Hi, here's the next one. We need a companion robot for a desk or kitchen shelf: a cube that listens, thinks and answers aloud without sending a word to the cloud. It has no limbs, wheels, screen or camera. We sell through specialist dealers, about 3,000 a year at around $900, so I want the factory cost under $450 with the computer in it. Dealers do the first repairs, so they must be able to swap any wearing part with hand tools.

It should look like one orange object, with no seam or screw on the front, top or sides. Keep it within 130 mm each way and under 850 g without its adapter. A hand leaning on the middle of the top (200 N) must not push it in by more than 0.5 mm. It also has to take a 100 N thumb beside the power button and a 50 N finger on a speaker opening.

The software needs an 8 GB Jetson Orin Nano module, up to 25 W, on its 100 x 79 mm carrier. The carrier's holes are on 86 x 58 mm and its sockets are along one long edge. A 2280 drive and a 2230 wireless card sit underneath. Supply is our 19 V, 45 W adapter. Only power, network and one USB-C for service may be reachable. It runs all day in a 30 °C room, and nothing you can touch may pass 50 °C. Speech should reach 70 dB at 1 m from 250 Hz up, and it must still hear people while it talks. Wi-Fi has to work well, and it must pass CE and FCC, static discharges included.

## Design

## What the brief fixes

The carrier sets the width. The supply sets the heat: the 5 V rail carries 6.6 A at most and the 3.3 V rail 1.4 A, so with converters at 90 % the cube draws (33 + 4.6) / 0.9 ≈ 42 W. All of that becomes heat. The load cases are 200 N on the roof, 100 N on the back and 50 N on a grille.

## One orange block, open where nobody looks

| Question | Taken | Rejected, and why |
|---|---|---|
| Edge | 114.3 mm | 101.6 mm leaves 98.2 mm between 1.7 mm walls, and the carrier is 100 mm wide |
| Heat | a fan | Shell as radiator: even at 130 mm, 42 W / (10 W/m²K x 0.085 m²) = 50 K, so 80 °C to the touch |
| Opening | rear and underside | Underside only: five metal faces would shut the antennas in |
| Shell material | cast aluminium | PC-ABS needs a roof about 6.4 mm thick for 0.5 mm of flex; zinc at the same walls weighs 130 cm³ x 6.7 = 870 g |
| Shell process | die casting | Milling starts from a 4 kg block to leave 0.35 kg, which the cost aim rules out |
| Voice | two 32 mm drivers | One reaches about 71 dB at 250 Hz only at the very end of its 1 mm travel |

The shell is front, roof and two sides in one piece. The computer and its cooling form a base unit that slides in from the rear: base, computer, fan, duct and rear panel. The rear panel is plastic, so the antennas stick to its inside, about 10 mm from the shell and the sockets.

## A roof that takes a hand

The die's core draws to the rear with 0.9° of draft. The roof therefore grows from 1.9 mm at the rear to 3.7 mm at the front, and is 2.8 mm in the middle. With all edges supported, 200 N bends it 0.0116 x 200 x 110² / 146,000 ≈ 0.2 mm. The rear edge is free until it closes 0.2 mm of play onto the panel's tongue. The groove for that tongue leaves only 0.9 mm of roof.

The load goes down the walls into four lugs. Base pads and rubber feet stand directly below them, at about 50 N each.

The rear panel is held at its tongue and by two screws. As plain 2 mm sheet it would bend about 15 mm under 100 N. Two side ribs 12 mm deep raise its second moment from 74 to about 1,700 mm⁴, which brings that below 1 mm for a push in the middle, before the openings are counted.

## Getting 42 W out

For a 20 K rise the air must flow at 42 / (1.2 x 1,005 x 20) = 1.7 litres a second. It enters through 36 slots in the base (2,000 mm²), runs along the fins from both ends and rises through a 40 mm fan. A duct turns it out through 32 slots high in the rear panel (1,550 mm²). The 3 mm gap under the cube is tighter than either, at 4 x 114.3 x 3 = 1,370 mm².

The heat sink has about 0.019 m² of surface. At 40 W/m²K, 25 W needs 33 K, and the thermal pad adds 5 K. With the air's own warming, the processor should sit near 80 °C. A leaf spring under the module clamps it with an estimated 36 N, still to be measured.

Two sensors on the audio board shut the computer down when the air is choked. Foam presses a film sensor to the roof, and it trips at 45 °C. A bead hangs through the duct's top into the outlet air, which is warmer than the panel it heats, and trips at 49 °C. Between the crests of the sound the cube draws (25.5 + 4.6) / 0.9 ≈ 33 W, so in a 30 °C room that air should stay near 46 °C.

## Speaking and hearing in one box

Both drivers sit on a baffle that hangs in four rubber grommets, at least 1.6 mm clear of the shell's walls. Foam gaskets seal it to the grilles. Each driver has its own closed chamber of about 40 cm³. With the cones held to 0.8 mm at 250 Hz, the pair should give about 75 dB at 1 m.

The microphone is kept off the baffle. It floats in a silicone boot under the roof, and an aluminium tray presses the boot's lip against a milled seat.

## What moves

| Axis | Needed | Available |
|---|---|---|
| Fan, 5,000 rpm | 1.7 l/s x 20 Pa at 20 % efficiency = 0.17 W, or 0.33 mN·m | 0.5 mN·m, two ball bearings |
| Each cone | 0.5 g x (2π x 250)² x 0.8 mm = 1.0 N | 1.7 N, guided by surround and spider |
| Button, 0.8 mm | a finger | its own return spring |

There is no gearing.

## Pieces and how they are made

| Piece | Material | Process and what it asks |
|---|---|---|
| Shell | aluminium A380 | die cast; four slides keep the outside square; milled, tapped, powder coated |
| Base, rear panel, duct, baffle | PC-ABS | injection moulded; thin even walls, draft |
| Speaker cups | ABS | injection moulded, parted at the mouth |
| Lens | PC | injection moulded, gated at its hidden flange |
| Heat sink | aluminium 6063-T6 | extruded, sawn, milled |
| Leaf spring | stainless 301 | laser cut and bent; no die |
| Ground finger | phosphor bronze | laser cut, bent, nickel plated |
| Microphone tray | aluminium 5052-H32 | laser cut, flat |
| Feet; boot and lead seals | EPDM; silicone | compression moulded |
| Gaskets, sensor pad, wadding, screen, label, spring pad | foam, felt, fabric, PET, EPDM | die cut |
| Three small boards | FR4 | etched and reflowed |

At 3,000 a year the shell and mouldings can carry their tools. The grilles are bought discs of woven wire cloth and need none. Computer, cards, antennas, fan, drivers, heat sensors, button, grommets, clips and screws are bought too.

## Leads that let the back come out

Speaker, microphone and light leads share one felt sleeve, which opens along its length and is clipped to the right wall and the duct. Its loop lets the base unit stand 115 mm behind its place, just clear of the shell, while four plugs go in. The audio board sits on the duct and takes power and sound from the carrier's header. Two coaxial leads run through a fork on the base and round the carrier to the antennas.

## Building and repairing it

1. Bond lens and grilles into the shell. Screw in the speaker unit, then the microphone.
2. Build the base unit, plug it in and test it.
3. Slide it in. Runners on the base and ramped feet on the panel ride on two rails, 1.3 mm low. Lift it, so that the tongue enters the roof's groove.
4. Drive four M3 screws from below and stick the feet over them.

To change the fan, a dealer peels off the feet, draws out the base unit and removes the audio board, the duct and then the fan: 14 screws, with a hex key and a cross-head driver.

A loudspeaker is soldered to its lead, because a plug inside the chamber could rattle. The spare therefore comes with lead, seal and plug on. The dealer draws out the base unit, takes out the microphone and the speaker unit, opens one cup and lays the new lead into the sleeve: 14 screws again, with the same tools and no iron.

## Check against the brief

- **Size, 130 mm:** met; 114.3 wide, 114.9 deep over the lens, 117.3 high.
- **Mass, 850 g:** met; the budget is 680 g, and a sum of the pieces gives an estimated 730 g.
- **Seamless front, top and sides:** met as drawn; they are one casting, and every screw in it enters from below or behind. The parting lines of the die's slides must be dressed off before coating.
- **200 N, 0.5 mm:** to be tested, above all at the thin roof over the groove.
- **100 N beside the button:** to be tested, because the openings weaken the panel and the thumb, 42 mm off the middle, loads mostly one rib. That rib's bending must be worked out first.
- **50 N on a grille:** to be tested; the bond sees 50 / 400 = 0.12 N/mm², but the mesh may dent.
- **Adapter, 45 W:** to be tested; calculated at 42 W, but converters below 84 % would pass 45 W.
- **30 °C room, 50 °C touch:** to be tested. A soft cloth under the cube would choke the 3 mm gap, and the shell alone would then run 42 / (10 x 0.065) ≈ 65 K above the room. The two sensors are there for this. Before release, a test with the gap blocked must show that they shut the computer down before any face passes 50 °C.
- **70 dB from 250 Hz:** to be tested; calculated at 75 dB.
- **Hearing while talking:** to be tested, with fan noise included.
- **Wi-Fi, CE, FCC:** to be tested, with static discharges to the shell, grilles, button and sockets. A finger that met the roof by only 0.1 mm could miss it, as a casting varies by more than that. The one that grounds the shell is therefore bent 8° further than it sits: the roof presses it down 1.8 mm, which at 0.4 N/mm gives about 0.7 N. Its contact needs proving.
- **Reachable sockets:** met; a hood closes the others.
- **Dealer repair:** met for the fan and the loudspeakers, with hand tools, though the feet need fresh adhesive. A loudspeaker's spare must be stocked with its lead on. Not yet shown for the button and the drive, which wear too: the steps and tools for them have to be worked out.
- **Cost, $450:** not costed; the parts list must be priced, computer and tools included, before release. The cast shell, bought mesh and die-free sheet parts serve it.
- **Computer fit:** the carrier fits. The module's cooler holes, taken as 44 x 32 mm, must be confirmed with its supplier before release.
- **No cloud, screen or camera:** the cube has no screen or camera; that no speech leaves it is for the software to prove.

design.py (build123d, millimetres) builds the pieces and their assembly, and ends with product, the parts list, where each made piece names the folder of its shop programs. Its other words: bodies: what moves as one, the first standing still; joins: how the copies of a body hold; joints: a tree, each at 0 in the pose drawn; holds_by: the pair that keeps a setting, or hand, or load; stops: copies that meet at the end of a range; cables: drawn only; order: each copy with the way it comes from, and how far; show: about six seconds of the product at work; yearly: how many are made in a year; spec: the ratings, loads, sizes and flows of such a product; drives: what moves each axis. Part 1 of 2:

FILE: design.py
"""Orange Sun Home-1: a companion cube that listens, thinks and answers aloud.

The speaker unit hangs in grommets behind the front wall; the microphone floats in its boot under the roof.
The computer, its duct and the rear panel form the base unit, which slides in from the rear on two rails.
Air enters through the base, passes the heat sink and the fan, and leaves through the duct and the rear panel.
"""

import math

from build123d import *


# The cube. Heights are from the table.
EDGE, GAP = 114.3, 3
HALF, FRONT, TOP = EDGE / 2, -EDGE / 2, GAP + EDGE
EDGE_R, HEM_R, LIP_R = 2.5, 1, 0.4
SPEAKER_X, SPEAKER_Z, OPENING_D, RECESS, FLARE = 32.5, 58.5, 32, 4.5, 10
SPEAKERS = (-SPEAKER_X, SPEAKER_X)
LIGHT_D, LIGHT_HOLE, LIGHT_Z, LENS_CROWN = 6.5, 6.8, TOP - 18, 0.6
MIC_D, MIC_Y = 9, FRONT + 28
MESH_PITCH, MESH_WIRE, MESH_ANGLE = 1.9, 0.5, 45  # wire cloth to ISO 9044, 54 % open
MESH_CRIMP = 0.22  # a wire's rise at each crossing
GRILLE_T = MESH_WIRE + 2 * MESH_CRIMP

# Inside the shell
FACE, SIDE, ROOF, INNER_R = 2.2, 1.7, 1.9, 1.2  # walls; sides and roof thicken toward the front
CORE_DRAFT, BOSS_DRAFT, CAST_ROOT_R = 0.9, 3, 0.8  # of the die
SKIRT, SKIRT_FRONT = 1.4, 1.8  # walls round the base
LUG_D, LUG_Z, LUG_TOP = 6.6, GAP + 4.5, GAP + 9  # tapped lugs for the base
LUGS = [(x, y) for y in (-48, 48) for x in (-50.5, 50.5)]
RAIL_X, RAIL_Z, SAG = 50.8, LUG_TOP - 1.8, 1.3  # rails from lug to lug carry the loose base unit so far below its place
GRILLE_D, GRILLE_EAR_D, GRILLE_PIN_AT, GRILLE_PIN_D, GRILLE_NOTCH = 38, 6, 19, 2, 2.4
MOUNTS = [(x, z) for z in (21.5, 106) for x in SPEAKERS]  # of the speaker unit
MOUNT_D, MOUNT_Y, SPIGOT_D, SPIGOT_L = 8.5, FRONT + 8.7, 5.6, 4.6  # a spigot on each boss carries a grommet and stops its screw
MOUNT_HOLE, MOUNT_HOLE_DRAFT, MOUNT_HOLE_DEEP = 2.92, 0.8, 7.5  # cored for DIN 7500 M3: 2.75 at the screw's tip
TONGUE_W, GROOVE_DEEP, GROOVE_PLAY, GROOVE_CUTTER = 60, 1, 0.2, 20  # the roof's groove for the rear panel

# Mouldings and their screws
WALL, RIB, ROOT_R, PLAY = 2, 1.2, 0.5, 0.3
DRAFT, FINE_DRAFT, SHUT_DRAFT = 1, 0.5, 3
BOSS_D, PILOT, SCREW_HOLE, SCREW_L = 4.6, 1.75, 2.5, 6.5  # for tapping screws of 2.2
SLOT_W, SLOT_PITCH = 2.6, 4.2  # air slots
SQUEEZE = 0.68  # what is left of a foam gasket's thickness
GASKET_WEB, GASKET_T, GRILLE_GASKET_T, FAN_GASKET_T = 3, 1.5, 2, 3

# Speaker unit
BAFFLE_Y, BAFFLE_W, BAFFLE_BOTTOM, BAFFLE_TOP = FRONT + 10, 104, 15.3, 111.7
DRIVER_D, DRIVER_RIM, CONE_D, STROKE = 32, 2, 26, 1
DRIVER_Y = BAFFLE_Y + SQUEEZE * GASKET_T
CUP_W, CUP_BOTTOM, CUP_TOP, CUP_DEEP, CUP_R, CUP_WALL = 38.8, 30, 95, 21.5, 6, 1.6  # 40 cm3 of air
CUP_Y, CUP_H, CUP_MID = DRIVER_Y + DRIVER_RIM, CUP_TOP - CUP_BOTTOM, (CUP_TOP + CUP_BOTTOM) / 2 - SPEAKER_Z
EAR_D, EAR_OUT = 6.4, 3.5  # screw ears of cups and duct
CUP_EARS = [(x, CUP_MID + side * (CUP_H / 2 + EAR_OUT)) for x in (-11, 11) for side in (-1, 1)]
FENCE = 1.4  # ribs that place the cups
NOTCH_W, NOTCH_H, NOTCH_GRIP, SEAL_FLANGE_T, LEAD_D, LEAD_AT = 5.6, 3.2, 0.4, 1, 1.1, 1.6  # for the speaker lead and its seal
CUP_STUB, LIGHT_STUB = 2.4, 1.6  # bosses on the far side of the baffle
WADDING, WADDING_Z = (32, 20, 10), 82
GROMMET_D, GROMMET_WAIST, GROMMET_BORE, GROMMET_LIP, MOUNT_SCREW_L = 11, 8, 6, 1.5, 6
FLOAT = 2  # air between the speaker unit and the shell

# Light and microphone
LENS_FLANGE_D, LENS_FLANGE_T, LENS_CORE_D = 10, 1.2, 3.6
LIGHT_BOARD, LIGHT_BOARD_MID, LIGHT_STANDOFF = (13, 33, 1), -6.5, 2.5
LIGHT_SCREW_AT, LIGHT_PIN_AT, LIGHT_SOCKET_AT, LIGHT_PIN_D = -9, 6, -18, 2  # from the LED
MIC_BOARD, MIC_SOCKET_AT, MIC_PORT_D = (12, 22, 0.8), 7, 0.5
BOOT_WALL, BOOT_H, BOOT_SKIN, BOOT_PORT_D, BOOT_GRIP, BOOT_LEDGE = 3, 4.8, 0.5, 5.8, 0.4, 0.8
BOOT_W, BOOT_L = MIC_BOARD[0] + 2 * BOOT_WALL, MIC_BOARD[1] + 2 * BOOT_WALL
SEAL_D, SEAL_H, SEAL_FLARE, SEAL_ROOT, SEAL_TIP, SEAL_FOLD = 9.8, 2.2, 38, 0.9, 0.55, 1  # the boot's lip, which the roof folds down
SCREEN_D, SCREEN_T = 5, 0.2
MIC_SEAT_D, MIC_SEAT_Z = 20, TOP - 2.5  # a level spot face for the lip; roof, seal and board come to 5
BOOT_Z = MIC_SEAT_Z + SEAL_FOLD - SEAL_H - BOOT_H
MIC_BOARD_Z = BOOT_Z + BOOT_H - BOOT_SKIN
TRAY_T, TRAY_BAR, TRAY_AT, TRAY_HOLE, TRAY_WINDOW = 1, 8, 12, 2.9, (9, 5)  # the microphone's tray; its bar lies behind the speaker cups
TRAY_RIB_X, TRAY_RIB_W, TRAY_RIB_STOCK, TRAY_THREAD, TRAY_DRILLED = 14.5, 5.6, 0.5, 4.8, 5.6  # two ribs under the roof, milled and tapped M2.5
TRAY_SCREWS = [(side * TRAY_RIB_X, MIC_Y + TRAY_AT) for side in (-1, 1)]
PEG_D, BARB_D, BARB_L, PEGS = 2, 2.8, 2, [(side * 4.5, TRAY_AT) for side in (-1, 1)]  # two barbed pegs hold the boot on the tray

# Base and rear panel
PANEL_Y = HALF - 2.2  # its outer face
PANEL_W, PANEL_TOP = EDGE - 2 * (SIDE + PLAY), TOP - ROOF - PLAY
PANEL_SCREWS, PANEL_SCREW_Z = (-24, 24), GAP + 4.6
BASE_W, BASE_FRONT, BASE_REAR = EDGE - 2 * (SKIRT + PLAY), FRONT + SKIRT_FRONT + 2 * PLAY, PANEL_Y - WALL - PLAY  # the front leaves room for the gate's stub
WELL_D, WELL_DEEP, FOOT_D, FOOT_STEM = 6.2, 3, 9, 1.1
INLET_L, INLET_Y, INLET_COUNT = 22, -26, 18  # two rows, 2000 mm2
LABEL, LABEL_Y = (50, 24, 0.1), 22
POST_D, POST_CORE_D, INSERT_D, INSERT_L, INSERT_BORE = 7, 4, 3.5, 4, 2.5  # knurled inserts, moulded in
RUNNER_X, RUNNER_REACH, RUNNER_Y, RUNNER_L, RUNNER_T, RUNNER_RAMP = 42.2, 52.8, -34, 8, 2.4, (5, 1.3)  # two hooks carry the base's front on the rails
RUNNER_Z = LUG_TOP + (HALF - RUNNER_Y) * math.tan(math.radians(CORE_DRAFT)) + SAG
FRAME_DEEP, FRAME_FOOT, FRAME_RAMP = 12, LUG_TOP + 0.1 + SAG, (8, 3)  # the rear panel's ribs take a push on the button; their ramped feet run onto the rails
FORK_X, FORK_W, FORK_H, COAX_D = -37, 2, 8.5, 1.13  # two fingers on the base grip the antennas' leads
HOOD_WALL, PORT_PLAY = 1.5, 0.4
DRAW_OUT = 115  # the base unit stands so far back while the harness is plugged in
BUTTON_X, BUTTON_Z, BUTTON_D, BUTTON_TRAVEL = 42, 48, 12, 0.8
ANTENNA, ANTENNA_FLAT, ANTENNA_UPRIGHT = (35, 9, 0.3), (0, 48), (-41, 80)

# Computer: Jetson Orin Nano module and carrier, M.2 2280 and 2230 cards
CARRIER, CARRIER_Z, CARRIER_REAR = (100, 79, 1.6), GAP + 12, PANEL_Y - WALL - 0.6
CARRIER_TOP = CARRIER_Z + CARRIER[2]
POSTS = [(x, CARRIER_REAR - y) for x in (-43, 43) for y in (17, 75)]  # the carrier's 86 x 58 pattern
PORT_Y = PANEL_Y - 0.2
DC_JACK, DISPLAY, USB_A, RJ45, USB_C = (9, 11, 14), (17, 6.4, 13), (14.4, 15.6, 17), (16, 13.5, 21), (9, 3.2, 7.4)  # wide, high, deep
DC_X, DISPLAY_X, USB_XS, RJ45_X, USB_C_X = 43, 26.5, (7.5, -10.2), -28.6, -44.2
PORTS = [(DC_X, DC_JACK), (RJ45_X, RJ45), (USB_C_X, USB_C)]  # open in the rear panel
HOOD_FROM, HOOD_TO = USB_XS[1] - USB_A[0] / 2, DISPLAY_X + DISPLAY[0] / 2  # the cube has no screen and feeds no accessories: a hood closes those sockets
HEADER_AT, HEADER_PITCH, HEADER_ROWS, HEADER_PLUG_H = (-47.2, 6.4), 2.54, 20, 12
FAN_SOCKET_AT, BUTTON_SOCKET_AT = (44, -8), (44, 16)
FAN_Y = 1.5  # the middle of processor, heat sink and fan
MODULE, MODULE_MID, MODULE_Z = (69.6, 45, 1.2), 1.5, CARRIER_TOP + 6.6  # 260-pin SO-DIMM
MODULE_SCREWS = [(side * 31.6, MODULE_MID - MODULE[1] / 2 + 3.2) for side in (-1, 1)]
CARRIER_STANDOFFS = [(x, FAN_Y + y) for x, y in MODULE_SCREWS]
CARD_W, CARD_T, CARD_Z, SEATED = 22, 0.8, CARRIER_Z - 2.5, 3.8  # M.2
SSD_L, SSD_AT, WIFI_L, WIFI_AT = 80, (-41, -5), 30, (-32, 20)  # lengths, and places of their screws
COAX_AT = [(3, y) for y in (-7.5, 7.5)]  # MHF4 jacks on the wireless card

# Cooler
CHIP, CHIP_H, THERMAL_PAD_T = 16, 1.8, 0.5
SINK_Z = MODULE_Z + MODULE[2] + CHIP_H + 0.8 * THERMAL_PAD_T
SINK_L, SINK_W, SINK_BASE, FIN_T, FIN_H, FAN_SUNK = 56, 38.4, 3.6, 1.2, 16.5, 3
FINS = [-(SINK_W - FIN_T) / 2, *[3.4 * k for k in range(-4, 5)], (SINK_W - FIN_T) / 2]
FAN_W, FAN_H, FAN_BORE, FAN_GRIP, FAN_BLADES = 40, 10, 38, 7.9, 7
FAN_SCREWS = [(x, y) for x in (-16, 16) for y in (-16, 16)]  # the 32 mm pattern of 40 mm fans
FAN_Z, FAN_BEARINGS = SINK_Z + SINK_BASE + FIN_H - FAN_SUNK, (2.6, 6.4)
SINK_SCREWS = [(x, y) for x in (-22, 22) for y in (-16, 16)]  # the module's four cooler holes; confirm them with its supplier
SHOULDER_D, SHOULDER_L, SHOULDER_HOLE = 3.5, 6, 3.8
LEAF_T, LEAF_ARM, LEAF_EYE, LEAF_HUB, SPRING_PAD, SPRING_PAD_T = 0.6, 5, 7, 20, 14, 1.2
LEAF_BEND_AT, LEAF_BEND_R, LEAF_ANGLE, LEAF_FREE = 13, 3, 3, 7  # the arms as they sit, and how much further they are bent: the screws draw them up 2 mm, for 36 N
LEAF_Z = MODULE_Z - SPRING_PAD_T

# Duct and audio board
DUCT_Z = FAN_Z + FAN_H + SQUEEZE * FAN_GASKET_T
DUCT_WALL, DUCT_NOSE_W, DUCT_MOUTH_W, DUCT_H, DUCT_BEND, DUCT_R, DUCT_FLOOR_DRAFT = 1.5, 45, 71, 45, 32, 4, 0.6
COLLAR_H = 5  # on the rear panel
DUCT_NOSE, DUCT_MOUTH = -FAN_BORE / 2 - GASKET_WEB, PANEL_Y - WALL - COLLAR_H - FAN_Y
DUCT_FLARE = (DUCT_MOUTH_W - DUCT_NOSE_W) / 2 / (DUCT_MOUTH - DUCT_NOSE)
DUCT_EARS = [(x, z) for x in (-25, 25) for z in (-EAR_OUT, DUCT_H + EAR_OUT)]
OUTLET_L, OUTLET_COUNT = 19.2, 16  # two rows, 1550 mm2
AUDIO_BOARD, AUDIO_Y, AUDIO_Z = (62, 38, 1.6), 21, DUCT_Z + DUCT_H + 4.2
AUDIO_TOP = AUDIO_Z + AUDIO_BOARD[2]
AUDIO_SCREWS, AUDIO_RESTS = [(-18, -3), (18, -3)], [(-15, 16), (15, 16)]
SPEAKER_SOCKET_X, AUDIO_MIC_X, AUDIO_LIGHT_X, HOST_SOCKET_Y, SH_SETBACK = 24, 5, -5, 4, 0.8
FINGER_T, FINGER_W, FINGER_R, FINGER_ANGLE, FINGER_FREE = 0.2, 5, 1, 35, 8  # the ground finger as it sits, and how much further it is bent: the roof presses it down 1.8 mm, for 0.7 N
FINGER_FOOT, FINGER_L, FINGER_TAIL = 4, 14, 3
SHELL_SENSOR_AT, OUTLET_SENSOR_AT = (-8, 30), (0, 31)  # the audio board's two thermistors
SENSOR_W, SENSOR_T, SENSOR_REACH, SENSOR_PAD = 4, 0.5, 8.35, (8, 8, 7.85)  # a film, and its foam as it sits: cut from 9 mm sheet, it presses the film to the roof
BEAD_D, BEAD_REACH, BEAD_HOLE = 2.4, 10, 4  # a bead, which hangs into the duct

# The harness between speaker unit, microphone and audio board
SLEEVE_D, CLIP_W, CLIP_L, CLIP_WALL, CLIP_MOUTH = 4, 10, 6, 1, 2.8
WALL_CLIP_YS, WALL_CLIP_Z, DUCT_CLIP_Y, DUCT_CLIP_Z = (-6, 28), 104, -3, 78

# Connector series: pitch, width beyond the outer pins, thickness, depth, wall
PH, SH, PICOBLADE = (2, 3.9, 4.8, 6, 0.5), (1, 3, 2.9, 4.25, 0.35), (1.25, 3, 3.2, 4.7, 0.4)
PLUG_OUT, PLUG_GRIP = 2, 0.04

UP = (Align.CENTER, Align.CENTER, Align.MIN)
DOWN = (Align.CENTER, Align.CENTER, Align.MAX)


def slope(degrees):
    return math.tan(math.radians(degrees))


def under(z=0):
    """A plane at z that looks down and keeps y."""
    return Plane((0, 0, z), x_dir=(-1, 0, 0), z_dir=(0, 0, -1))


def to_front(x, y, z):
    """A place whose z looks to the front, with y up."""
    return Location((x, y, z), (90, 0, 0))


def to_rear(x, y, z):
    """A place whose z looks to the rear, with y up."""
    return Location((x, y, z), (-90, 0, 180))


def to_floor(x, y, z):
    """A place whose z looks down and that keeps x."""
    return Location((x, y, z), (180, 0, 0))


def boss(tip_d, height, draft=DRAFT, mode=Mode.ADD):
    """A drafted boss on each current place."""
    Cone(tip_d / 2 + height * slope(draft), tip_d / 2, height, align=UP, mode=mode)


def cored_hole(mouth_d, depth, draft=DRAFT):
    """A drafted hole down from each current place."""
    Cone(mouth_d / 2 - depth * slope(draft), mouth_d / 2, depth, align=DOWN, mode=Mode.SUBTRACT)


def roots(part, floor):
    """The edges where walls, ribs and bosses rise from a plane."""
    def height(face):
        return floor.to_local_coords(face.center()).Z

    rising = {edge for face in part.faces() if height(face) > 0.01 for edge in face.edges()}
    return [edge for face in part.faces().filter_by(floor) if abs(height(face)) < 0.01 for edge in face.edges() if edge in rising]


# The shell and what is bonded into it

def shell_room():
    """The room behind the front wall and above the lugs; it opens to the rear."""
    rib_l = MIC_Y + TRAY_AT + TRAY_RIB_W / 2 + 0.4 - FRONT - FACE
    rib_draft = rib_l * slope(CORE_DRAFT)
    with BuildPart() as room:
        with BuildSketch(Plane.XZ.offset(-HALF)):
            with Locations((0, LUG_TOP)):
                Rectangle(EDGE - 2 * SIDE, TOP - ROOF - LUG_TOP, align=(Align.CENTER, Align.MIN))
        extrude(amount=EDGE - FACE, taper=CORE_DRAFT)
        fillet(room.edges().group_by(Axis.Y)[1].sort_by(Axis.Z)[-2:], INNER_R)

        # Ribs under the roof for the microphone's tray
        with BuildSketch(Plane(to_rear(0, FRONT + FACE, BOOT_Z - TRAY_RIB_STOCK - rib_draft))):
            with GridLocations(2 * TRAY_RIB_X, 0, 2, 1):
                RectangleRounded(TRAY_RIB_W + 2 * rib_draft, TOP - BOOT_Z + 2, INNER_R + 0.2, align=(Align.CENTER, Align.MIN))
        extrude(amount=rib_l, taper=CORE_DRAFT, mode=Mode.SUBTRACT)
        fillet([e for e in room.edges(Select.NEW) if e.length > rib_l / 2], INNER_R)

        # Pads that deepen the two openings, and bosses for the speaker unit
        with BuildSketch(Plane(to_rear(0, FRONT + FACE, SPEAKER_Z))):
            with GridLocations(2 * SPEAKER_X, 0, 2, 1):
                Circle(GRILLE_D / 2 + 0.3)
                SlotCenterToCenter(2 * GRILLE_PIN_AT, GRILLE_EAR_D + 0.6, rotation=90)
            with GridLocations(EDGE - 2 * SIDE, 0, 2, 1):
                Rectangle(20, 20)
        extrude(amount=RECESS - FACE, taper=2 * BOSS_DRAFT, mode=Mode.SUBTRACT)
        with Locations([to_rear(x, FRONT + FACE, z) for x, z in MOUNTS]):
            boss(MOUNT_D, MOUNT_Y - FRONT - FACE, BOSS_DRAFT, Mode.SUBTRACT)
        fillet([e for e in room.edges().group_by(Axis.Y)[0] if e.center().Z > LUG_TOP + 2], CAST_ROOT_R)
    return room.part


def shell_well():
    """The room for the base, round the four lugs and the two rails; it opens downward."""
    with BuildPart() as well:
        with BuildSketch(Plane.XY.offset(GAP)):
            with Locations((0, FRONT + SKIRT_FRONT)):
                RectangleRounded(EDGE - 2 * SKIRT, EDGE + 10, INNER_R, align=(Align.CENTER, Align.MIN))
        extrude(amount=LUG_TOP, taper=DRAFT)
        with BuildSketch(Plane.XZ.offset(-HALF - 20)):
            with Locations((0, LUG_TOP - 20 * slope(CORE_DRAFT))):
                Rectangle(2 * EDGE, EDGE, align=(Align.CENTER, Align.MIN))
        extrude(amount=EDGE + 20, taper=CORE_DRAFT, mode=Mode.SUBTRACT)
        root = LUG_D + 2 * LUG_TOP * slope(BOSS_DRAFT)
        with BuildSketch(under(LUG_Z + LUG_TOP)):
            with Locations([(x + math.copysign(LUG_D, x), y) for x, y in LUGS]):
                SlotCenterToCenter(2 * LUG_D, root)
        extrude(amount=LUG_TOP, taper=BOSS_DRAFT, mode=Mode.SUBTRACT)
        with BuildSketch(under(RAIL_Z + LUG_Z)):
            with GridLocations(2 * (RAIL_X - LUG_Z * slope(BOSS_DRAFT) + LUG_D), 0, 2, 1):
                Rectangle(2 * LUG_D, LUGS[2][1] - LUGS[0][1])
        extrude(amount=LUG_Z, taper=BOSS_DRAFT, mode=Mode.SUBTRACT)
    return well.part


def shell_casting():
    """The shell as it leaves the die."""
    room, well = shell_room(), shell_well()
    with BuildPart() as shell:
        with Locations((0, 0, GAP)):
            Box(EDGE, EDGE, EDGE, align=UP)
        fillet([e for e in shell.edges() if e.center().Z > GAP + 1], EDGE_R)
        fillet(shell.faces().sort_by(Axis.Z)[0].edges(), HEM_R)
        add([room, well], mode=Mode.SUBTRACT)
        fillet([e for e in shell.edges() if e.length > HALF and abs(e.center().X) > RAIL_X + 1 and LUG_Z < e.center().Z < CARRIER_Z], ROOT_R)  # the rails' roots

        # Pins for the grilles; spigots for the grommets, cored for thread-forming screws
        with Locations([to_rear(x, FRONT + RECESS, SPEAKER_Z + side * GRILLE_PIN_AT) for x in SPEAKERS for side in (-1, 1)]):
            boss(GRILLE_PIN_D - 0.2, GRILLE_T, 2 * BOSS_DRAFT)
        with Locations([to_rear(x, MOUNT_Y, z) for x, z in MOUNTS]):
            boss(SPIGOT_D, SPIGOT_L, BOSS_DRAFT)
        chamfer(shell.edges(Select.LAST).group_by(Axis.Y)[-1], 0.4)
        with Locations([to_rear(x, MOUNT_Y + SPIGOT_L, z) for x, z in MOUNTS]):
            cored_hole(MOUNT_HOLE, MOUNT_HOLE_DEEP, MOUNT_HOLE_DRAFT)

        # Speaker openings, light and microphone inlet
        with Locations([to_front(x, FRONT, SPEAKER_Z) for x in SPEAKERS]):
            cored_hole(OPENING_D, RECESS, FLARE)
        with Locations(to_rear(0, FRONT + FACE, LIGHT_Z)):
            cored_hole(LIGHT_HOLE + 2 * FACE * slope(BOSS_DRAFT), FACE, BOSS_DRAFT)
        with Locations((0, MIC_Y, TOP)):
            cored_hole(MIC_D, 2 * ROOF, BOSS_DRAFT)
        outside = [shell.faces().sort_by(Axis.Y)[0], shell.faces().sort_by(Axis.Z)[-1]]
        fillet([e for face in outside for wire in face.inner_wires() for e in wire.edges() if e.radius > LIGHT_HOLE / 2 + 0.5], LIP_R)
    return shell.part


def make_shell():
    casting = shell_casting()
    with BuildPart() as shell:
        add(casting)
        with Locations([to_floor(x, y, LUG_Z) for x, y in LUGS]):  # M3
            Cylinder(1.5, LUG_TOP - GAP - 2, align=DOWN, mode=Mode.SUBTRACT)
        with BuildSketch(Plane.XZ.offset(-PANEL_Y - GROOVE_PLAY)):
            with Locations((0, TOP - ROOF + GROOVE_DEEP - GROOVE_CUTTER / 2)):
                SlotCenterToCenter(TONGUE_W, GROOVE_CUTTER)
        extrude(amount=WALL + 2 * GROOVE_PLAY, mode=Mode.SUBTRACT)

        # The seats of the microphone's lip and tray, cut in one set-up, and the tray's threads
        with Locations((0, MIC_Y, MIC_SEAT_Z)):
            Cylinder(MIC_SEAT_D / 2, ROOF, align=DOWN, mode=Mode.SUBTRACT)
        with Locations([(x, y, BOOT_Z) for x, y in TRAY_SCREWS]):
            Box(2 * TRAY_RIB_W, MIC_SEAT_D, ROOF, align=DOWN, mode=Mode.SUBTRACT)
            Cylinder(1.25, TRAY_THREAD, align=UP, mode=Mode.SUBTRACT)
            Cylinder(2.05 / 2, TRAY_DRILLED, align=UP, mode=Mode.SUBTRACT)
    return shell.part


def make_grille():
    """A bought disc of plain-woven wire cloth. Its two notches clock the weave on the shell's pins, and the adhesive fills the weave at its rim."""
    count = int(GRILLE_D / 2 / MESH_PITCH)
    with BuildPart() as wire:
        with BuildLine(Plane.XZ) as path:
            for k in range(-count, count + 1):
                ThreePointArc(((k - 0.5) * MESH_PITCH, 0), (k * MESH_PITCH, MESH_CRIMP * (-1) ** k), ((k + 0.5) * MESH_PITCH, 0))
        with BuildSketch(Plane(path.line @ 0, x_dir=(0, 1, 0), z_dir=path.line % 0)):
            Circle(MESH_WIRE / 2)
        sweep(path=path.wire())
    with BuildPart() as grille:
        for way in (0, 1):  # warp and weft; every second wire is turned over
            with Locations([Rot(Z=MESH_ANGLE + 90 * way) * Pos(0, k * MESH_PITCH, GRILLE_T / 2) * Rot(X=180 * (k + way)) for k in range(1 - count, count)]):
                add(wire.part)
        with BuildSketch():
            Circle(GRILLE_D / 2)
            with GridLocations(0, 2 * GRILLE_PIN_AT, 1, 2):
                Circle(GRILLE_NOTCH / 2, mode=Mode.SUBTRACT)
        extrude(amount=2 * GRILLE_T, both=True, mode=Mode.INTERSECT)
    return grille.part


def make_lens():
    r = LIGHT_D / 2
    with BuildPart() as lens:
        with BuildSketch(Plane.XZ):
            with BuildLine():
                Polyline((0, FACE + LENS_CROWN), (0, FACE - 1), (LENS_CORE_D / 2 - 0.1, FACE - 1), (LENS_CORE_D / 2, -LENS_FLANGE_T), (LENS_FLANGE_D / 2, -LENS_FLANGE_T), (LENS_FLANGE_D / 2 - 0.05, 0), (r + 0.08, 0), (r, FACE))
                TangentArc((0, FACE + LENS_CROWN), (r, FACE), tangent=(1, 0))
            make_face()
        revolve(axis=Axis.Z)
    return lens.part


# The speaker unit

def make_baffle():
    """Its front face lies at z = 0, and y is the height above the table."""
    horn = BAFFLE_Y - FRONT - RECESS - GRILLE_T - SQUEEZE * GRILLE_GASKET_T
    speakers = [(x, SPEAKER_Z) for x in SPEAKERS]
    ears = [(x + dx, SPEAKER_Z + dy) for x in SPEAKERS for dx, dy in CUP_EARS]
    back, collar = under(-WALL), SQUEEZE * GASKET_T
    with BuildPart() as baffle:
        with BuildSketch(under()):
            with Locations((0, BAFFLE_BOTTOM)):
                RectangleRounded(BAFFLE_W, BAFFLE_TOP - BAFFLE_BOTTOM, 5, align=(Align.CENTER, Align.MIN))
            with Locations([(x, BOOT_Z - 2 * TRAY_RIB_STOCK - FLOAT) for x, _ in TRAY_SCREWS]):  # room for the roof's ribs
                RectangleRounded(TRAY_RIB_W + 1 + 2 * FLOAT, 20, FLOAT, align=(Align.CENTER, Align.MIN), mode=Mode.SUBTRACT)
        extrude(amount=WALL, taper=DRAFT)

        # A horn in front of each driver's seat presses the grille's gasket
        with Locations(speakers):
            boss(GRILLE_D - 1.2, horn)
            with Locations((0, 0, horn)):
                cored_hole(OPENING_D + 1.6, horn - CUP_WALL)
            with Locations((0, 0, CUP_WALL)):
                cored_hole(CONE_D + 2.4, CUP_WALL, 28)
        with Locations(back), Locations(speakers):
            cored_hole(DRIVER_D + 2 * PLAY, WALL)

        # Fences and bosses for the cups; the collars limit the squeeze of the gaskets
        with BuildSketch(back):
            with Locations([(math.copysign(SPEAKER_X - CUP_W / 2 - PLAY - FENCE / 2, x), SPEAKER_Z + CUP_MID) for x in SPEAKERS]):
                SlotOverall(CUP_H - 2 * CUP_R, FENCE, rotation=90)
            with Locations([(x, CUP_BOTTOM - PLAY - FENCE / 2) for x in SPEAKERS]):
                SlotOverall(12, FENCE)
        extrude(amount=3, taper=DRAFT)
        with Locations(ears):
            boss(BOSS_D, CUP_STUB)
        with Locations(back), Locations(ears):
            boss(BOSS_D, collar)
        with Locations(back.offset(collar)), Locations(ears):
            cored_hole(PILOT + 0.05, CUP_STUB + WALL + collar, FINE_DRAFT)
        with Locations(back), Locations(MOUNTS):
            cored_hole(GROMMET_WAIST, WALL)

        # Boss, pin and window for the light board
        with Locations((0, LIGHT_Z + LIGHT_SCREW_AT)):
            boss(BOSS_D, LIGHT_STANDOFF)
            with Locations(back):
                boss(BOSS_D, LIGHT_STUB)
            with Locations((0, 0, LIGHT_STANDOFF)):
                cored_hole(PILOT + 0.05, LIGHT_STANDOFF + WALL + LIGHT_STUB, FINE_DRAFT)
        with Locations((0, LIGHT_Z + LIGHT_PIN_AT)):
            boss(LIGHT_PIN_D + 1.2, LIGHT_STANDOFF)
            boss(LIGHT_PIN_D - 0.3, LIGHT_STANDOFF + 1.6)
        with BuildSketch(back):
            with Locations((0, LIGHT_Z + LIGHT_SOCKET_AT)):
                RectangleRounded(9, 8, 1)
        extrude(amount=-WALL, taper=DRAFT, mode=Mode.SUBTRACT)
        fillet(roots(baffle.part, back), ROOT_R)
    return baffle.part


def cup_body(inset):
    """The cup's outside, or with an inset the room in it."""
    with BuildPart() as body:
        with BuildSketch():
            with Locations((0, CUP_MID)):
                RectangleRounded(CUP_W - 2 * inset, CUP_H - 2 * inset, CUP_R - inset)
        extrude(amount=CUP_DEEP - inset, taper=1.5 * DRAFT)
        fillet(body.faces().sort_by(Axis.Z)[-1].edges(), 3 - inset)
    return body.part


def cup_room():
    """The chamber, less three ribs whose ends press the driver's rim."""
    hollow, grip = cup_body(CUP_WALL), CONE_D / 2 + 1
    with BuildPart() as room:
        add(hollow)
        with BuildSketch(under(CUP_DEEP - CUP_WALL)):
            with Locations([(side * (grip * math.cos(math.radians(30)) + 5), grip / 2) for side in (-1, 1)]):
                Rectangle(10, RIB + 0.1)
            with Locations((0, -grip - 10)):
                Rectangle(RIB + 0.1, 20)
        extrude(amount=CUP_DEEP - CUP_WALL, taper=FINE_DRAFT, mode=Mode.SUBTRACT)
    return room.part


def notch_outline(grown=0):
    with BuildSketch() as notch:
        Trapezoid(NOTCH_W + 2 * grown, NOTCH_H + grown, 85, align=(Align.CENTER, Align.MIN))
        fillet(notch.vertices().group_by(Axis.Y)[-1], 1 + grown)
    return notch.sketch


def make_speaker_cup():
    """Its mouth lies at z = 0, and the driver's axis at the origin."""
    outside, room, notch = cup_body(0), cup_room(), notch_outline()
    with BuildPart() as cup:
        add(outside)
        with BuildSketch():
            for x, y in CUP_EARS:
                with Locations((x, y - math.copysign(EAR_OUT, y))):
                    SlotCenterToCenter(2 * EAR_OUT, EAR_D, rotation=90)
        extrude(amount=WALL, taper=DRAFT)
        fillet(roots(cup.part, Plane.XY.offset(WALL)), ROOT_R)
        add(room, mode=Mode.SUBTRACT)
        with Locations([(x, y, WALL) for x, y in CUP_EARS]):
            cored_hole(SCREW_HOLE, WALL)
        with BuildSketch(Plane.XZ.offset(SPEAKER_Z - CUP_TOP - 1)):
            add(notch)
        extrude(amount=CUP_WALL + 2, mode=Mode.SUBTRACT)
    return cup.part


def make_lead_seal():
    """It fills the cup's notch and grips both wires; its flanges hold it on the wall, and the cup's gasket closes the notch behind it."""
    body, flange = notch_outline(NOTCH_GRIP), notch_outline(NOTCH_GRIP + 0.8)
    with BuildPart() as seal:
        extrude(body, amount=CUP_WALL)
        with BuildSketch(Plane.XY.offset(-SEAL_FLANGE_T), Plane.XY.offset(CUP_WALL)):
            add(flange)
        extrude(amount=SEAL_FLANGE_T)
        with GridLocations(PH[0], 0, 2, 1), Locations((0, LEAD_AT)):
            Hole(LEAD_D / 2)
    return seal.part


def ring_gasket(bore, thickness):
    with BuildPart() as gasket:
        with BuildSketch():
            Circle(bore / 2 + GASKET_WEB)
            Circle(bore / 2, mode=Mode.SUBTRACT)
        extrude(amount=thickness)
    return gasket.part


def make_grille_gasket():
    return ring_gasket(OPENING_D, GRILLE_GASKET_T)


def make_driver_gasket():
    return ring_gasket(CONE_D + 0.4, GASKET_T)


def make_cup_gasket():
    with BuildPart() as gasket:
        with BuildSketch():
            RectangleRounded(CUP_W + 0.2, CUP_H + 0.2, CUP_R)
            offset(amount=-GASKET_WEB, mode=Mode.SUBTRACT)
        extrude(amount=GASKET_T)
    return gasket.part


def make_wadding():
    with BuildPart() as pad:
        with BuildSketch():
            RectangleRounded(*WADDING[:2], 3)
        extrude(amount=WADDING[2])
    return pad.part


def make_microphone_boot():
    """The board lies in a groove under its skin, and touches nothing else."""
    root, rim = SEAL_D / 2, SEAL_D / 2 + SEAL_H * slope(SEAL_FLARE)
    with BuildPart() as boot:
        with BuildSketch():
            RectangleRounded(BOOT_W, BOOT_L, BOOT_WALL)
        extrude(amount=BOOT_H)
        fillet(boot.faces().sort_by(Axis.Z)[-1].edges(), 0.8)
        with BuildSketch(Plane.XZ):
            Polygon((root, BOOT_H), (root + SEAL_ROOT, BOOT_H), (rim + SEAL_TIP, BOOT_H + SEAL_H), (rim, BOOT_H + SEAL_H), align=None)
        revolve(axis=Axis.Z)
        with Locations(under()), Locations(PEGS):
            Cylinder(PEG_D / 2, TRAY_T, align=UP)
            with Locations((0, 0, TRAY_T)):
                Cone(BARB_D / 2, PEG_D / 2 - 0.3, BARB_L, align=UP)

        # The board's groove, the room for its parts, and the sound port
        with BuildSketch(under(BOOT_H - BOOT_SKIN)):
            RectangleRounded(MIC_BOARD[0] - BOOT_GRIP, MIC_BOARD[1] - BOOT_GRIP, 1)
        extrude(amount=MIC_BOARD[2] - 0.05, mode=Mode.SUBTRACT)
        with BuildSketch():
            RectangleRounded(MIC_BOARD[0] - 2 * BOOT_LEDGE, MIC_BOARD[1] - 2 * BOOT_LEDGE, 1)
        extrude(amount=BOOT_H - BOOT_SKIN, mode=Mode.SUBTRACT)
        Cylinder(BOOT_PORT_D / 2, BOOT_H, align=UP, mode=Mode.SUBTRACT)
    return boot.part


def make_microphone_tray():
    """The microphone's axis lies at the origin."""
    with BuildPart() as tray:
        with BuildSketch() as outline:
            with Locations((0, TRAY_AT)):
                Rectangle(2 * TRAY_RIB_X + TRAY_BAR, TRAY_BAR)
                Rectangle(BOOT_W, TRAY_AT + BOOT_L / 2 - 1, align=(Align.CENTER, Align.MAX))
            fillet(outline.vertices(), 2)
            with Locations((0, MIC_SOCKET_AT)):
                RectangleRounded(*TRAY_WINDOW, 1, mode=Mode.SUBTRACT)
        extrude(amount=TRAY_T)
        with Locations([(x, TRAY_AT) for x, _ in TRAY_SCREWS]):
            Hole(TRAY_HOLE / 2)
        with Locations(PEGS):
            Hole(PEG_D / 2)
    return tray.part


def make_microphone_screen():
    with BuildPart() as screen:
        Cylinder(SCREEN_D / 2, SCREEN_T, align=UP)
    return screen.part


# The base unit

def inlet_slots():
    return [(SLOT_PITCH * (k - (INLET_COUNT - 1) / 2), INLET_Y + side * (INLET_L + 4) / 2) for k in range(INLET_COUNT) for side in (-1, 1)]


def runner_windows():
    """The room under the two runners, which is open through the base's floor; its roof rises to the front as their lead-in."""
    sole, (run, rise) = RUNNER_Z - GAP, RUNNER_RAMP
    spread, heel = (sole + rise) * slope(SHUT_DRAFT), RUNNER_Y - RUNNER_L / 2 + run
    near, far = RUNNER_X + RUNNER_T, RUNNER_REACH + spread
    with BuildPart() as windows:
        with BuildSketch():
            with Locations([(side * (near + far) / 2, RUNNER_Y) for side in (-1, 1)]):
                Rectangle(far - near, RUNNER_L + 2 * spread)
        extrude(amount=sole + 2 * rise, taper=SHUT_DRAFT)
        with BuildSketch(Plane.YZ):
            Polygon((heel, sole), (heel + RUNNER_L, sole), (heel + RUNNER_L, sole + 2 * rise), (heel - 2 * run, sole + 2 * rise), align=None)
        extrude(amount=HALF, both=True, mode=Mode.SUBTRACT)
    return windows.part


def make_base():
    """Its underside lies at z = 0."""
    rim, post, windows = LUG_Z - GAP, CARRIER_Z - GAP, runner_windows()
    middle, length = (BASE_FRONT + BASE_REAR) / 2, BASE_REAR - BASE_FRONT
    with BuildPart() as base:
        with BuildSketch():
            with Locations((0, middle)):
                RectangleRounded(BASE_W, length, 1.5)
        extrude(amount=rim, taper=DRAFT)

        # Pockets between the rim, the ribs, and the pads that bear on the shell's lugs
        with BuildSketch(under(rim)):
            with Locations((0, middle)):
                Rectangle(BASE_W - 3.2, length - 3.2)
            with Locations([(0, y) for y in (INLET_Y, INLET_Y + INLET_L + 6, POSTS[0][1])]):
                Rectangle(BASE_W, RIB, mode=Mode.SUBTRACT)
            with Locations([(x, middle) for x, _ in POSTS[::2]]):
                Rectangle(RIB, length, mode=Mode.SUBTRACT)
            with Locations([(x + math.copysign(2, x), y + math.copysign(2, y)) for x, y in LUGS]):
                RectangleRounded(WELL_D + 7, WELL_D + 7, 2, mode=Mode.SUBTRACT)
        extrude(amount=rim - WALL, taper=DRAFT, mode=Mode.SUBTRACT)

        # Wells for screws and feet
        with Locations([to_floor(x, y, 0) for x, y in LUGS]):
            cored_hole(WELL_D, WELL_DEEP)
        with Locations([(x, y, rim) for x, y in LUGS]):
            cored_hole(3.45, rim - WELL_DEEP)

        # Posts for the carrier's inserts
        with Locations([(x, y, WALL) for x, y in POSTS]):
            boss(POST_D, post - WALL)
        with Locations([(x, y, post) for x, y in POSTS]):
            Hole(INSERT_D / 2, INSERT_L)
        with Locations([to_floor(x, y, 0) for x, y in POSTS]):
            cored_hole(POST_CORE_D, post - INSERT_L - WALL)

        # Blocks for the rear panel's screws
        with BuildSketch():
            with Locations([(x, PANEL_Y - WALL) for x in PANEL_SCREWS]):
                Rectangle(BOSS_D + 0.2, 15)
        extrude(amount=PANEL_SCREW_Z - GAP + BOSS_D / 2, taper=DRAFT)
        split(bisect_by=Plane.XZ.offset(WALL - PANEL_Y), keep=Keep.TOP)
        with Locations([to_rear(x, PANEL_Y - WALL, PANEL_SCREW_Z - GAP) for x in PANEL_SCREWS]):
            cored_hole(PILOT + 0.05, SCREW_L - 1, FINE_DRAFT)
        fillet(roots(base.part, Plane.XY.offset(WALL)), ROOT_R)

        # Runners for the shell's rails, and the fork for the antennas' leads
        with BuildSketch(Plane.XY.offset(WALL)):
            with Locations([(side * (RUNNER_X + RUNNER_REACH) / 2, RUNNER_Y) for side in (-1, 1)]):
                RectangleRounded(RUNNER_REACH - RUNNER_X, RUNNER_L, 1)
        extrude(amount=RUNNER_Z + RUNNER_T - GAP - WALL, taper=DRAFT)
        add(windows, mode=Mode.SUBTRACT)
        with BuildSketch(Plane.XY.offset(WALL)):
            with Locations((FORK_X, INLET_Y)), GridLocations(FORK_W + COAX_D - 0.15, 0, 2, 1):
                Rectangle(FORK_W, RIB + 0.4)
        extrude(amount=FORK_H - WALL, taper=FINE_DRAFT)

        # Air inlet, and the label's recess
        with BuildSketch(under(WALL)):
            with Locations(inlet_slots()):
                SlotOverall(INLET_L, SLOT_W + 0.1, rotation=90)
        extrude(amount=WALL, taper=DRAFT, mode=Mode.SUBTRACT)
        with BuildSketch():
            with Locations((0, LABEL_Y)):
                RectangleRounded(LABEL[0] + 1, LABEL[1] + 1, 2.5)
        extrude(amount=PLAY, taper=10, mode=Mode.SUBTRACT)
    return base.part


def make_foot():
    """The shoulder that bears on the base lies at z = 0."""
    with BuildPart() as foot:
        Cone(FOOT_D / 2 - 0.4, FOOT_D / 2, GAP, align=DOWN)
        fillet(foot.faces().sort_by(Axis.Z)[0].edges(), 0.8)
        Cylinder(WELL_D / 2 - 0.1, FOOT_STEM, align=UP)
        chamfer(foot.faces().sort_by(Axis.Z)[-1].edges(), 0.3)
    return foot.part


def make_label():
    with BuildPart() as label:
        with BuildSketch():
            RectangleRounded(*LABEL[:2], 2)
        extrude(amount=LABEL[2])
    return label.part


def make_rear_panel():
    """Its outer face lies at z = 0, and y is the height above the table."""
    inside, vent_z = Plane.XY.offset(WALL), DUCT_Z + DUCT_H / 2
    ears = [(x, DUCT_Z + z) for x, z in DUCT_EARS]
    rib_z = CARRIER_TOP + USB_A[1] + 4
    with BuildPart() as panel:
        with BuildSketch() as outline:
            with Locations((0, GAP)):
                RectangleRounded(PANEL_W, PANEL_TOP - GAP, INNER_R, align=(Align.CENTER, Align.MIN))
            with Locations((0, PANEL_TOP)):
                RectangleRounded(TONGUE_W - 2, 2 * (GROOVE_DEEP + PLAY - GROOVE_PLAY), 0.6)
        extrude(amount=WALL, taper=DRAFT)

        # A frame of ribs, and the collar and bosses that meet the duct
        with BuildSketch(inside):
            with Locations((0, PANEL_TOP - 1)):
                RectangleRounded(PANEL_W - 2, EDGE, 3, align=(Align.CENTER, Align.MAX))
            offset(amount=-RIB - 0.1, mode=Mode.SUBTRACT)
            Rectangle(PANEL_W, 2 * FRAME_FOOT, mode=Mode.SUBTRACT)
        extrude(amount=FRAME_DEEP, taper=FINE_DRAFT)
        with BuildSketch(inside):
            with Locations((0, rib_z)):
                Rectangle(PANEL_W - 3, RIB, align=(Align.CENTER, Align.MIN))
        extrude(amount=3, taper=DRAFT)
        with BuildSketch(inside):
            with Locations((0, vent_z)):
                RectangleRounded(DUCT_MOUTH_W, DUCT_H, 3)
            offset(amount=-RIB - 0.1, mode=Mode.SUBTRACT)
        extrude(amount=COLLAR_H, taper=DRAFT)
        with BuildSketch(inside):
            with Locations([(x, z + math.copysign(EAR_OUT - 1, vent_z - z)) for x, z in ears]):
                Rectangle(RIB, EAR_OUT)
        extrude(amount=COLLAR_H - 1, taper=DRAFT)
        with Locations(inside), Locations(ears):
            boss(BOSS_D, COLLAR_H)
            with Locations((0, 0, COLLAR_H)):
                cored_hole(PILOT + 0.05, SCREW_L - 1, FINE_DRAFT)
        fillet(roots(panel.part, inside), ROOT_R)
        with BuildSketch(inside):  # a band between base and carrier leads the frame's load to the screws
            with Locations((0, LUG_Z + 1)):
                Rectangle(PANEL_W - 1, CARRIER_Z - LUG_Z - 1.5, align=(Align.CENTER, Align.MIN))
            with Locations([(x, PANEL_SCREW_Z) for x in PANEL_SCREWS]):
                Rectangle(BOSS_D + 1.4, BOSS_D + 1, mode=Mode.SUBTRACT)
        extrude(amount=1, taper=10)

        # Ramps on the feet of the frame
        run, rise = FRAME_RAMP
        with BuildSketch(Plane.YZ):
            with Locations((FRAME_FOOT, WALL + FRAME_DEEP)):
                Polygon((0, -run), (rise, 0), (0, 0), align=None)
        extrude(amount=HALF, both=True, mode=Mode.SUBTRACT)

        # The hood over the sockets that the cube doesn't use
        with BuildSketch(under()):
            with Locations((-(HOOD_FROM + HOOD_TO) / 2, CARRIER_TOP + USB_A[1] / 2)):
                RectangleRounded(HOOD_TO - HOOD_FROM + 2 * (PORT_PLAY + HOOD_WALL), USB_A[1] + 2 * (PORT_PLAY + HOOD_WALL), 2)
        extrude(amount=PLAY + HOOD_WALL, taper=SHUT_DRAFT)
        with BuildSketch(inside):
            with Locations(((HOOD_FROM + HOOD_TO) / 2, CARRIER_TOP + USB_A[1] / 2)):
                RectangleRounded(HOOD_TO - HOOD_FROM + 2 * PORT_PLAY, USB_A[1] + 2 * PORT_PLAY, 0.6)
        extrude(amount=-WALL - PLAY, taper=DRAFT, mode=Mode.SUBTRACT)

        # Air outlet, ports, button and screw holes
        with BuildSketch(inside):
            with Locations((0, vent_z)), GridLocations(SLOT_PITCH, OUTLET_L + WALL, OUTLET_COUNT, 2):
                SlotOverall(OUTLET_L, SLOT_W + 0.1, rotation=90)
            for x, (wide, high, _) in PORTS:
                with Locations((x, CARRIER_TOP + high / 2)):
                    RectangleRounded(wide + 2 * PORT_PLAY, high + 2 * PORT_PLAY, 0.6)
        extrude(amount=-WALL, taper=DRAFT, mode=Mode.SUBTRACT)
        with Locations((BUTTON_X, BUTTON_Z, WALL)):
            cored_hole(BUTTON_D + PLAY, WALL)
        with Locations([(x, PANEL_SCREW_Z, WALL) for x in PANEL_SCREWS]):
            cored_hole(SCREW_HOLE + 0.1, WALL)
    return panel.part


def duct_body(inset):
    """The duct's outside, or with an inset the passage in it: it turns the air from upward to rearward, and widens."""
    length = DUCT_MOUTH - DUCT_NOSE
    rise = length * slope(DUCT_FLOOR_DRAFT) * bool(inset)
    floor = max(inset - 0.1, 0)
    with BuildPart() as body:
        with BuildSketch(Plane.YZ) as side:
            Polygon((DUCT_NOSE + inset, floor + rise), (DUCT_MOUTH, floor), (DUCT_MOUTH, DUCT_H - inset), (DUCT_NOSE + inset + DUCT_H * slope(1.5), DUCT_H - inset - length * slope(1.5)), align=None)
            fillet(side.vertices().sort_by(Axis.X)[1], DUCT_BEND - inset)
        extrude(amount=DUCT_MOUTH_W, both=True)
        with BuildSketch():
            nose, mouth = DUCT_NOSE_W / 2 - inset - 5 * DUCT_FLARE, DUCT_MOUTH_W / 2 - inset + 5 * DUCT_FLARE
            Polygon((-nose, DUCT_NOSE - 5), (nose, DUCT_NOSE - 5), (mouth, DUCT_MOUTH + 5), (-mouth, DUCT_MOUTH + 5), align=None)
        extrude(amount=DUCT_H + 1, taper=DRAFT, mode=Mode.INTERSECT)
        fillet([e for e in body.edges() if abs(e.center().X) > 1 and e.center().Z > 3 and e.center().Y < DUCT_MOUTH - 1], DUCT_R - inset)
    return body.part


def duct_ear():
    """An ear that stands on z = 0, with its back at y = 0."""
    with BuildPart() as ear:
        with BuildSketch(Plane.XY.offset(-0.5)):
            Rectangle(EAR_D + 0.4, 2 * (WALL + (EAR_OUT + 0.5) * slope(DRAFT)))
        extrude(amount=EAR_OUT + EAR_D / 2 + 0.5, taper=DRAFT)
        fillet(ear.edges().group_by(Axis.Z)[-1].filter_by(Axis.Y), EAR_D / 2 - 0.4)
        split(bisect_by=Plane.XZ, keep=Keep.TOP)
        with Locations(to_rear(0, 0, EAR_OUT)):
            cored_hole(SCREW_HOLE + 0.1, WALL + 0.2)
    return ear.part


def make_air_duct():
    """The fan's axis meets its underside at the origin."""
    outside, passage, ear = duct_body(0), duct_body(DUCT_WALL), duct_ear()
    root, seat = DUCT_H - 2, AUDIO_Z - DUCT_Z
    with BuildPart() as duct:
        add(outside)
        with Locations([Location((x, DUCT_MOUTH, DUCT_H * (z > 0)), (0, 180 * (z < 0), 0)) for x, z in DUCT_EARS]):
            add(ear)
        with Locations((0, AUDIO_Y - FAN_Y, root)):
            with Locations(AUDIO_SCREWS):
                boss(BOSS_D, seat - root)
            with Locations(AUDIO_RESTS):
                boss(WALL, seat - root)
        with Locations((0, AUDIO_Y - FAN_Y, seat)), Locations(AUDIO_SCREWS):
            cored_hole(PILOT + 0.05, SCREW_L - 1, FINE_DRAFT)
        add(passage, mode=Mode.SUBTRACT)
        with Locations((OUTLET_SENSOR_AT[0], OUTLET_SENSOR_AT[1] - FAN_Y, DUCT_H)):
            cored_hole(BEAD_HOLE, 2 * DUCT_WALL)
        with Locations(under()):
            cored_hole(FAN_BORE, 2 * DUCT_WALL)
    return duct.part

def make_fan_gasket():
    with BuildPart() as gasket:
        with BuildSketch():
            RectangleRounded(FAN_BORE + 2 * GASKET_WEB, FAN_BORE + 2 * GASKET_WEB, DUCT_R + 1)
            Circle(FAN_BORE / 2, mode=Mode.SUBTRACT)
        extrude(amount=FAN_GASKET_T)
    return gasket.part


def sink_profile():
    """The extrusion's section: x across the fins, y up."""
    with BuildSketch() as profile:
        Rectangle(SINK_W, SINK_BASE, align=(Align.CENTER, Align.MIN))
        with Locations([(x, 0) for x in FINS]):
            Rectangle(FIN_T, SINK_BASE + FIN_H, align=(Align.CENTER, Align.MIN))
        fillet(profile.vertices(), 0.4)
    return profile.sketch


def make_heat_sink():
    profile = sink_profile()
    with BuildPart() as sink:
        with BuildSketch(Plane.YZ):
            add(profile)
        extrude(amount=SINK_L / 2, both=True)
        with Locations((0, 0, FAN_Z - SINK_Z)):
            Box(FAN_W + 2 * PLAY, SINK_W, FAN_SUNK, align=UP, mode=Mode.SUBTRACT)
        with Locations(FAN_SCREWS + SINK_SCREWS):  # M2.5
            Cylinder(1.25, SINK_BASE, align=UP, mode=Mode.SUBTRACT)
    return sink.part


def leaf_outline():
    with BuildSketch() as outline:
        Circle(LEAF_HUB / 2)
        for x, y in SINK_SCREWS[:2]:
            Rectangle(2 * math.hypot(x, y), LEAF_ARM, rotation=math.degrees(math.atan2(y, x)))
        with Locations(SINK_SCREWS):
            Circle(LEAF_EYE / 2)
        fillet([v for v in outline.vertices() if abs(math.hypot(v.X, v.Y) - LEAF_HUB / 2) < 0.01 and abs(v.Y) > 1], 2)
        with Locations(SINK_SCREWS):
            Circle(SHOULDER_HOLE / 2, mode=Mode.SUBTRACT)
    return outline.sketch


def make_leaf_spring():
    """Its hub bears on the pad at z = 0. Four shoulder screws press its arms nearly flat, and so draw the heat sink onto the processor."""
    outline, middle = leaf_outline(), LEAF_T / 2
    with BuildPart() as arm:
        with BuildSketch(Plane.XZ):
            with BuildLine():
                root = Line((0, middle), (LEAF_BEND_AT, middle))
                bend = JernArc(root @ 1, root % 1, LEAF_BEND_R + middle, LEAF_ANGLE)
                PolarLine(bend @ 1, LEAF_HUB, LEAF_ANGLE)
            trace(line_width=LEAF_T)
        extrude(amount=LEAF_EYE / 2 + 1, both=True)
    with BuildPart() as leaf:
        Cylinder(LEAF_HUB / 2 + 2, LEAF_T, align=UP)
        with Locations([Rot(Z=math.degrees(math.atan2(y, x))) for x, y in SINK_SCREWS]):
            add(arm.part)
        extrude(outline, amount=SHOULDER_L, both=True, mode=Mode.INTERSECT)
    return leaf.part


def make_spring_pad():
    with BuildPart() as pad:
        with BuildSketch():
            RectangleRounded(SPRING_PAD, SPRING_PAD, 2)
        extrude(amount=SPRING_PAD_T)
    return pad.part


def make_ground_finger():
    """It lies under a screw of the audio board, and springs against the bare inside of the roof."""
    middle = FINGER_T / 2
    with BuildPart() as finger:
        with BuildSketch(Plane.YZ):
            with BuildLine():
                foot = Line((-FINGER_W / 2, middle), (FINGER_FOOT, middle))
                heel = JernArc(foot @ 1, foot % 1, FINGER_R + middle, FINGER_ANGLE)
                leaf = PolarLine(heel @ 1, FINGER_L, FINGER_ANGLE)
                crown = JernArc(leaf @ 1, leaf % 1, FINGER_R + middle, -2 * FINGER_ANGLE)
                PolarLine(crown @ 1, FINGER_TAIL, -FINGER_ANGLE)
            trace(line_width=FINGER_T)
        extrude(amount=FINGER_W / 2, both=True)
        corners = finger.edges().filter_by(lambda e: e.length < 2 * FINGER_T).sort_by(Axis.Y)
        fillet(corners[:2] + corners[-2:], FINGER_R)
        Hole(SCREW_HOLE / 2)
    return finger.part


def make_sensor_pad():
    with BuildPart() as pad:
        Box(*SENSOR_PAD, align=UP)
    return pad.part


# The maker's own boards

def bare_board(size, holes, middle=0):
    with BuildPart() as board:
        with BuildSketch():
            with Locations((0, middle)):
                RectangleRounded(size[0], size[1], 1)
            for x, y, d in holes:
                with Locations((x, y)):
                    Circle(d / 2, mode=Mode.SUBTRACT)
        extrude(amount=size[2])
    return board.part


def make_audio_board():
    return bare_board(AUDIO_BOARD, [(x, y, SCREW_HOLE) for x, y in AUDIO_SCREWS])


def make_microphone_board():
    return bare_board(MIC_BOARD, [(0, 0, MIC_PORT_D)])


def make_light_board():
    return bare_board(LIGHT_BOARD, [(0, LIGHT_SCREW_AT, SCREW_HOLE), (0, LIGHT_PIN_AT, LIGHT_PIN_D)], LIGHT_BOARD_MID)


# Bought: speaker driver. The front of its rim lies at z = 0

def turned(*corners):
    """A round part from the corners (radius, z) of its half section."""
    with BuildPart() as part:
        with BuildSketch(Plane.XZ):
            Polygon(*corners, align=None)
        revolve(axis=Axis.Z)
    return part.part


def make_speaker_basket():
    rim, cone = DRIVER_D / 2, CONE_D / 2 + 0.1
    pressing = turned((cone, 0), (cone, -2), (10.2, -4.6), (10.2, -7), (6, -7), (6, -7.5), (10.7, -7.5), (10.7, -4.8), (cone + 0.7, -DRIVER_RIM), (rim, -DRIVER_RIM), (rim, 0))
    with BuildPart() as basket:
        add(pressing)
        with Locations((0, 0, -3.5)), PolarLocations(12, 4, 45):
            Box(5, 7, 2, mode=Mode.SUBTRACT)
        with Locations((0, 12.7, -6)):  # solder tags
            Box(8, 4.6, 0.8)
    return basket.part


def make_speaker_magnet():
    return turned((0, -7.5), (0, -14), (9.5, -14), (9.5, -12.7), (10, -12.7), (10, -8.7), (9.5, -8.7), (9.5, -7.5), (5.1, -7.5), (5.1, -8.7), (5.6, -8.7), (5.6, -11.5), (4.3, -11.5), (4.3, -7.5))


def make_speaker_cone():
    """Surround, cone, dust cap, spider and voice coil."""
    edge = CONE_D / 2
    with BuildPart() as cone:
        with BuildSketch(Plane.XZ):
            with BuildLine():
                ThreePointArc((edge, -0.5), (edge - 1.3, 0.6), (edge - 2.6, -0.5))
                Line((edge - 2.6, -0.5), (4.9, -3.2))
                TangentArc((0, -1.6), (4.9, -3.2), tangent=(1, 0))
                Line((0, -1.6), (0, -1.9))
                TangentArc((0, -1.9), (4.4, -3.3), tangent=(1, 0))
                Polyline((4.4, -3.3), (4.4, -11.5 + STROKE), (5, -11.5 + STROKE), (5, -6), (10.1, -6), (10.1, -5.7), (4.8, -5.7), (4.8, -3.6), (edge - 2.3, -0.7))
                ThreePointArc((edge - 2.3, -0.7), (edge - 1.3, 0.3), (edge - 0.3, -0.5))
                Line((edge - 0.3, -0.5), (edge, -0.5))
            make_face()
        revolve(axis=Axis.Z)
    return cone.part


# Bought: fan. It draws from below; its inlet face lies at z = 0

def make_fan_frame():
    with BuildPart() as frame:
        with BuildSketch():
            RectangleRounded(FAN_W, FAN_W, 3)
            Circle(FAN_BORE / 2, mode=Mode.SUBTRACT)
        extrude(amount=FAN_H)
        with Locations([(x, y, FAN_H) for x, y in FAN_SCREWS]):
            CounterBoreHole(1.7, 2.7, FAN_H - FAN_GRIP)
        with BuildSketch(under(FAN_H)):
            Circle(9)
            with PolarLocations(13.7, 4):
                Rectangle(11.4, 1.8)
        extrude(amount=1.2)
        with Locations((0, 0, FAN_H)):
            Cylinder(3.2, FAN_H - FAN_BEARINGS[0], align=DOWN)
            Hole(2.5)
    return frame.part


def make_fan_stator():
    """Four wound teeth under the driver's board."""
    with BuildPart() as stator:
        with BuildSketch(Plane.XY.offset(3.6)):
            Circle(6.7)
            Circle(5.9, mode=Mode.SUBTRACT)
            with PolarLocations(6.3, 4, 45):
                Rectangle(2, 1.2, mode=Mode.SUBTRACT)
            with PolarLocations(4.8, 4):
                Rectangle(2.8, 3.8)
            Circle(3.9)
        extrude(amount=3)
        with Locations((0, 0, FAN_H - 1.2)):
            Cylinder(8.5, 0.8, align=DOWN)
            Cylinder(3.9, 2.2, align=DOWN)
            Hole(3.2)
    return stator.part


def make_fan_bearing():
    return turned((1.02, 0), (2.5, 0), (2.5, 2.3), (1.02, 2.3))


def make_fan_rotor():
    """Hub with its ring magnet, shaft and blades."""
    low, high = FAN_BEARINGS[0], FAN_BEARINGS[1] + 2.3
    hub = turned((0, 0.6), (8.4, 0.6), (9, 1.2), (9, 7.6), (7, 7.6), (7, 1.8), (1.5, 1.8), (1.5, low - 0.05), (1, low - 0.05), (1, high + 0.05), (1.5, high + 0.05), (1.5, high + 0.5), (0, high + 0.5))
    with BuildPart() as blade:
        for z, turn in ((1.2, 0), (4.3, -23), (7.4, -40)):
            with BuildSketch(Plane.XY.offset(z)):
                with PolarLocations(13.4, 1, turn):
                    Rectangle(10, 1.5)
        loft()
    with BuildPart() as rotor:
        add(hub)
        with PolarLocations(0, FAN_BLADES):
            add(blade.part)
    return rotor.part


# Bought: the computer

def make_carrier_board():
    with BuildPart() as board:
        with BuildSketch():
            with Locations((0, CARRIER_REAR)):
                RectangleRounded(*CARRIER[:2], 2, align=(Align.CENTER, Align.MAX))
            with Locations(POSTS):
                Circle(1.4, mode=Mode.SUBTRACT)
        extrude(amount=CARRIER[2])
        with Locations((0, 0, CARRIER[2])):
            with Locations(CARRIER_STANDOFFS):
                Cylinder(2.5, MODULE_Z - CARRIER_TOP, align=UP)
                Cylinder(1.25, MODULE_Z - CARRIER_TOP, align=UP, mode=Mode.SUBTRACT)
            with Locations((23, 34), (33, 34)):  # the converters' coils
                Box(7, 7, 4, align=UP)
            with Locations((-12, -8), (8, 12), (42, 28)):
                Box(7, 7, 1, align=UP)
        with Locations(SSD_AT, WIFI_AT):
            Cylinder(2.5, CARRIER_Z - CARD_Z, align=DOWN)
            Cylinder(1, 2 * (CARRIER_Z - CARD_Z), mode=Mode.SUBTRACT)
    return board.part


def port(size, mouths, corner=0.4):
    """A socket on z = 0 with its face at y = 0; mouths are (wide, high, height of the middle, thickness of the tongue or 0 for none)."""
    wide, high, deep = size
    with BuildPart() as socket:
        with BuildSketch(Plane.XZ):
            RectangleRounded(wide, high, corner, align=(Align.CENTER, Align.MIN))
        extrude(amount=deep)
        with BuildSketch(Plane.XZ):
            for w, h, z, tongue in mouths:
                with Locations((0, z)):
                    RectangleRounded(w, h, max(corner - 0.3, 0.1))
            for w, h, z, tongue in mouths:
                if tongue:
                    with Locations((0, z)):
                        Rectangle(w - 1.6, tongue, mode=Mode.SUBTRACT)
        extrude(amount=0.7 * deep, mode=Mode.SUBTRACT)
    return socket.part


def make_power_jack():  # for a 5.5 x 2.5 barrel plug
    with BuildPart() as jack:
        Box(DC_JACK[0], DC_JACK[2], DC_JACK[1], align=(Align.CENTER, Align.MAX, Align.MIN))
        with BuildSketch(Plane.XZ):
            with Locations((0, 6.5)):
                Circle(3.1)
                Circle(1.25, mode=Mode.SUBTRACT)
        extrude(amount=10, mode=Mode.SUBTRACT)
    return jack.part


def make_display_socket():  # DisplayPort
    return port(DISPLAY, [(16.1, 4.8, 3.4, 1.5)])


def make_usb_socket():  # two USB-A
    return port(USB_A, [(12.5, 5.1, z, 1.8) for z in (3.8, 12.2)])


def make_network_socket():  # RJ45
    return port(RJ45, [(11.9, 6.9, 8, 0), (6.1, 1.8, 3.8, 0), (4.1, 1.8, 2.2, 0)])
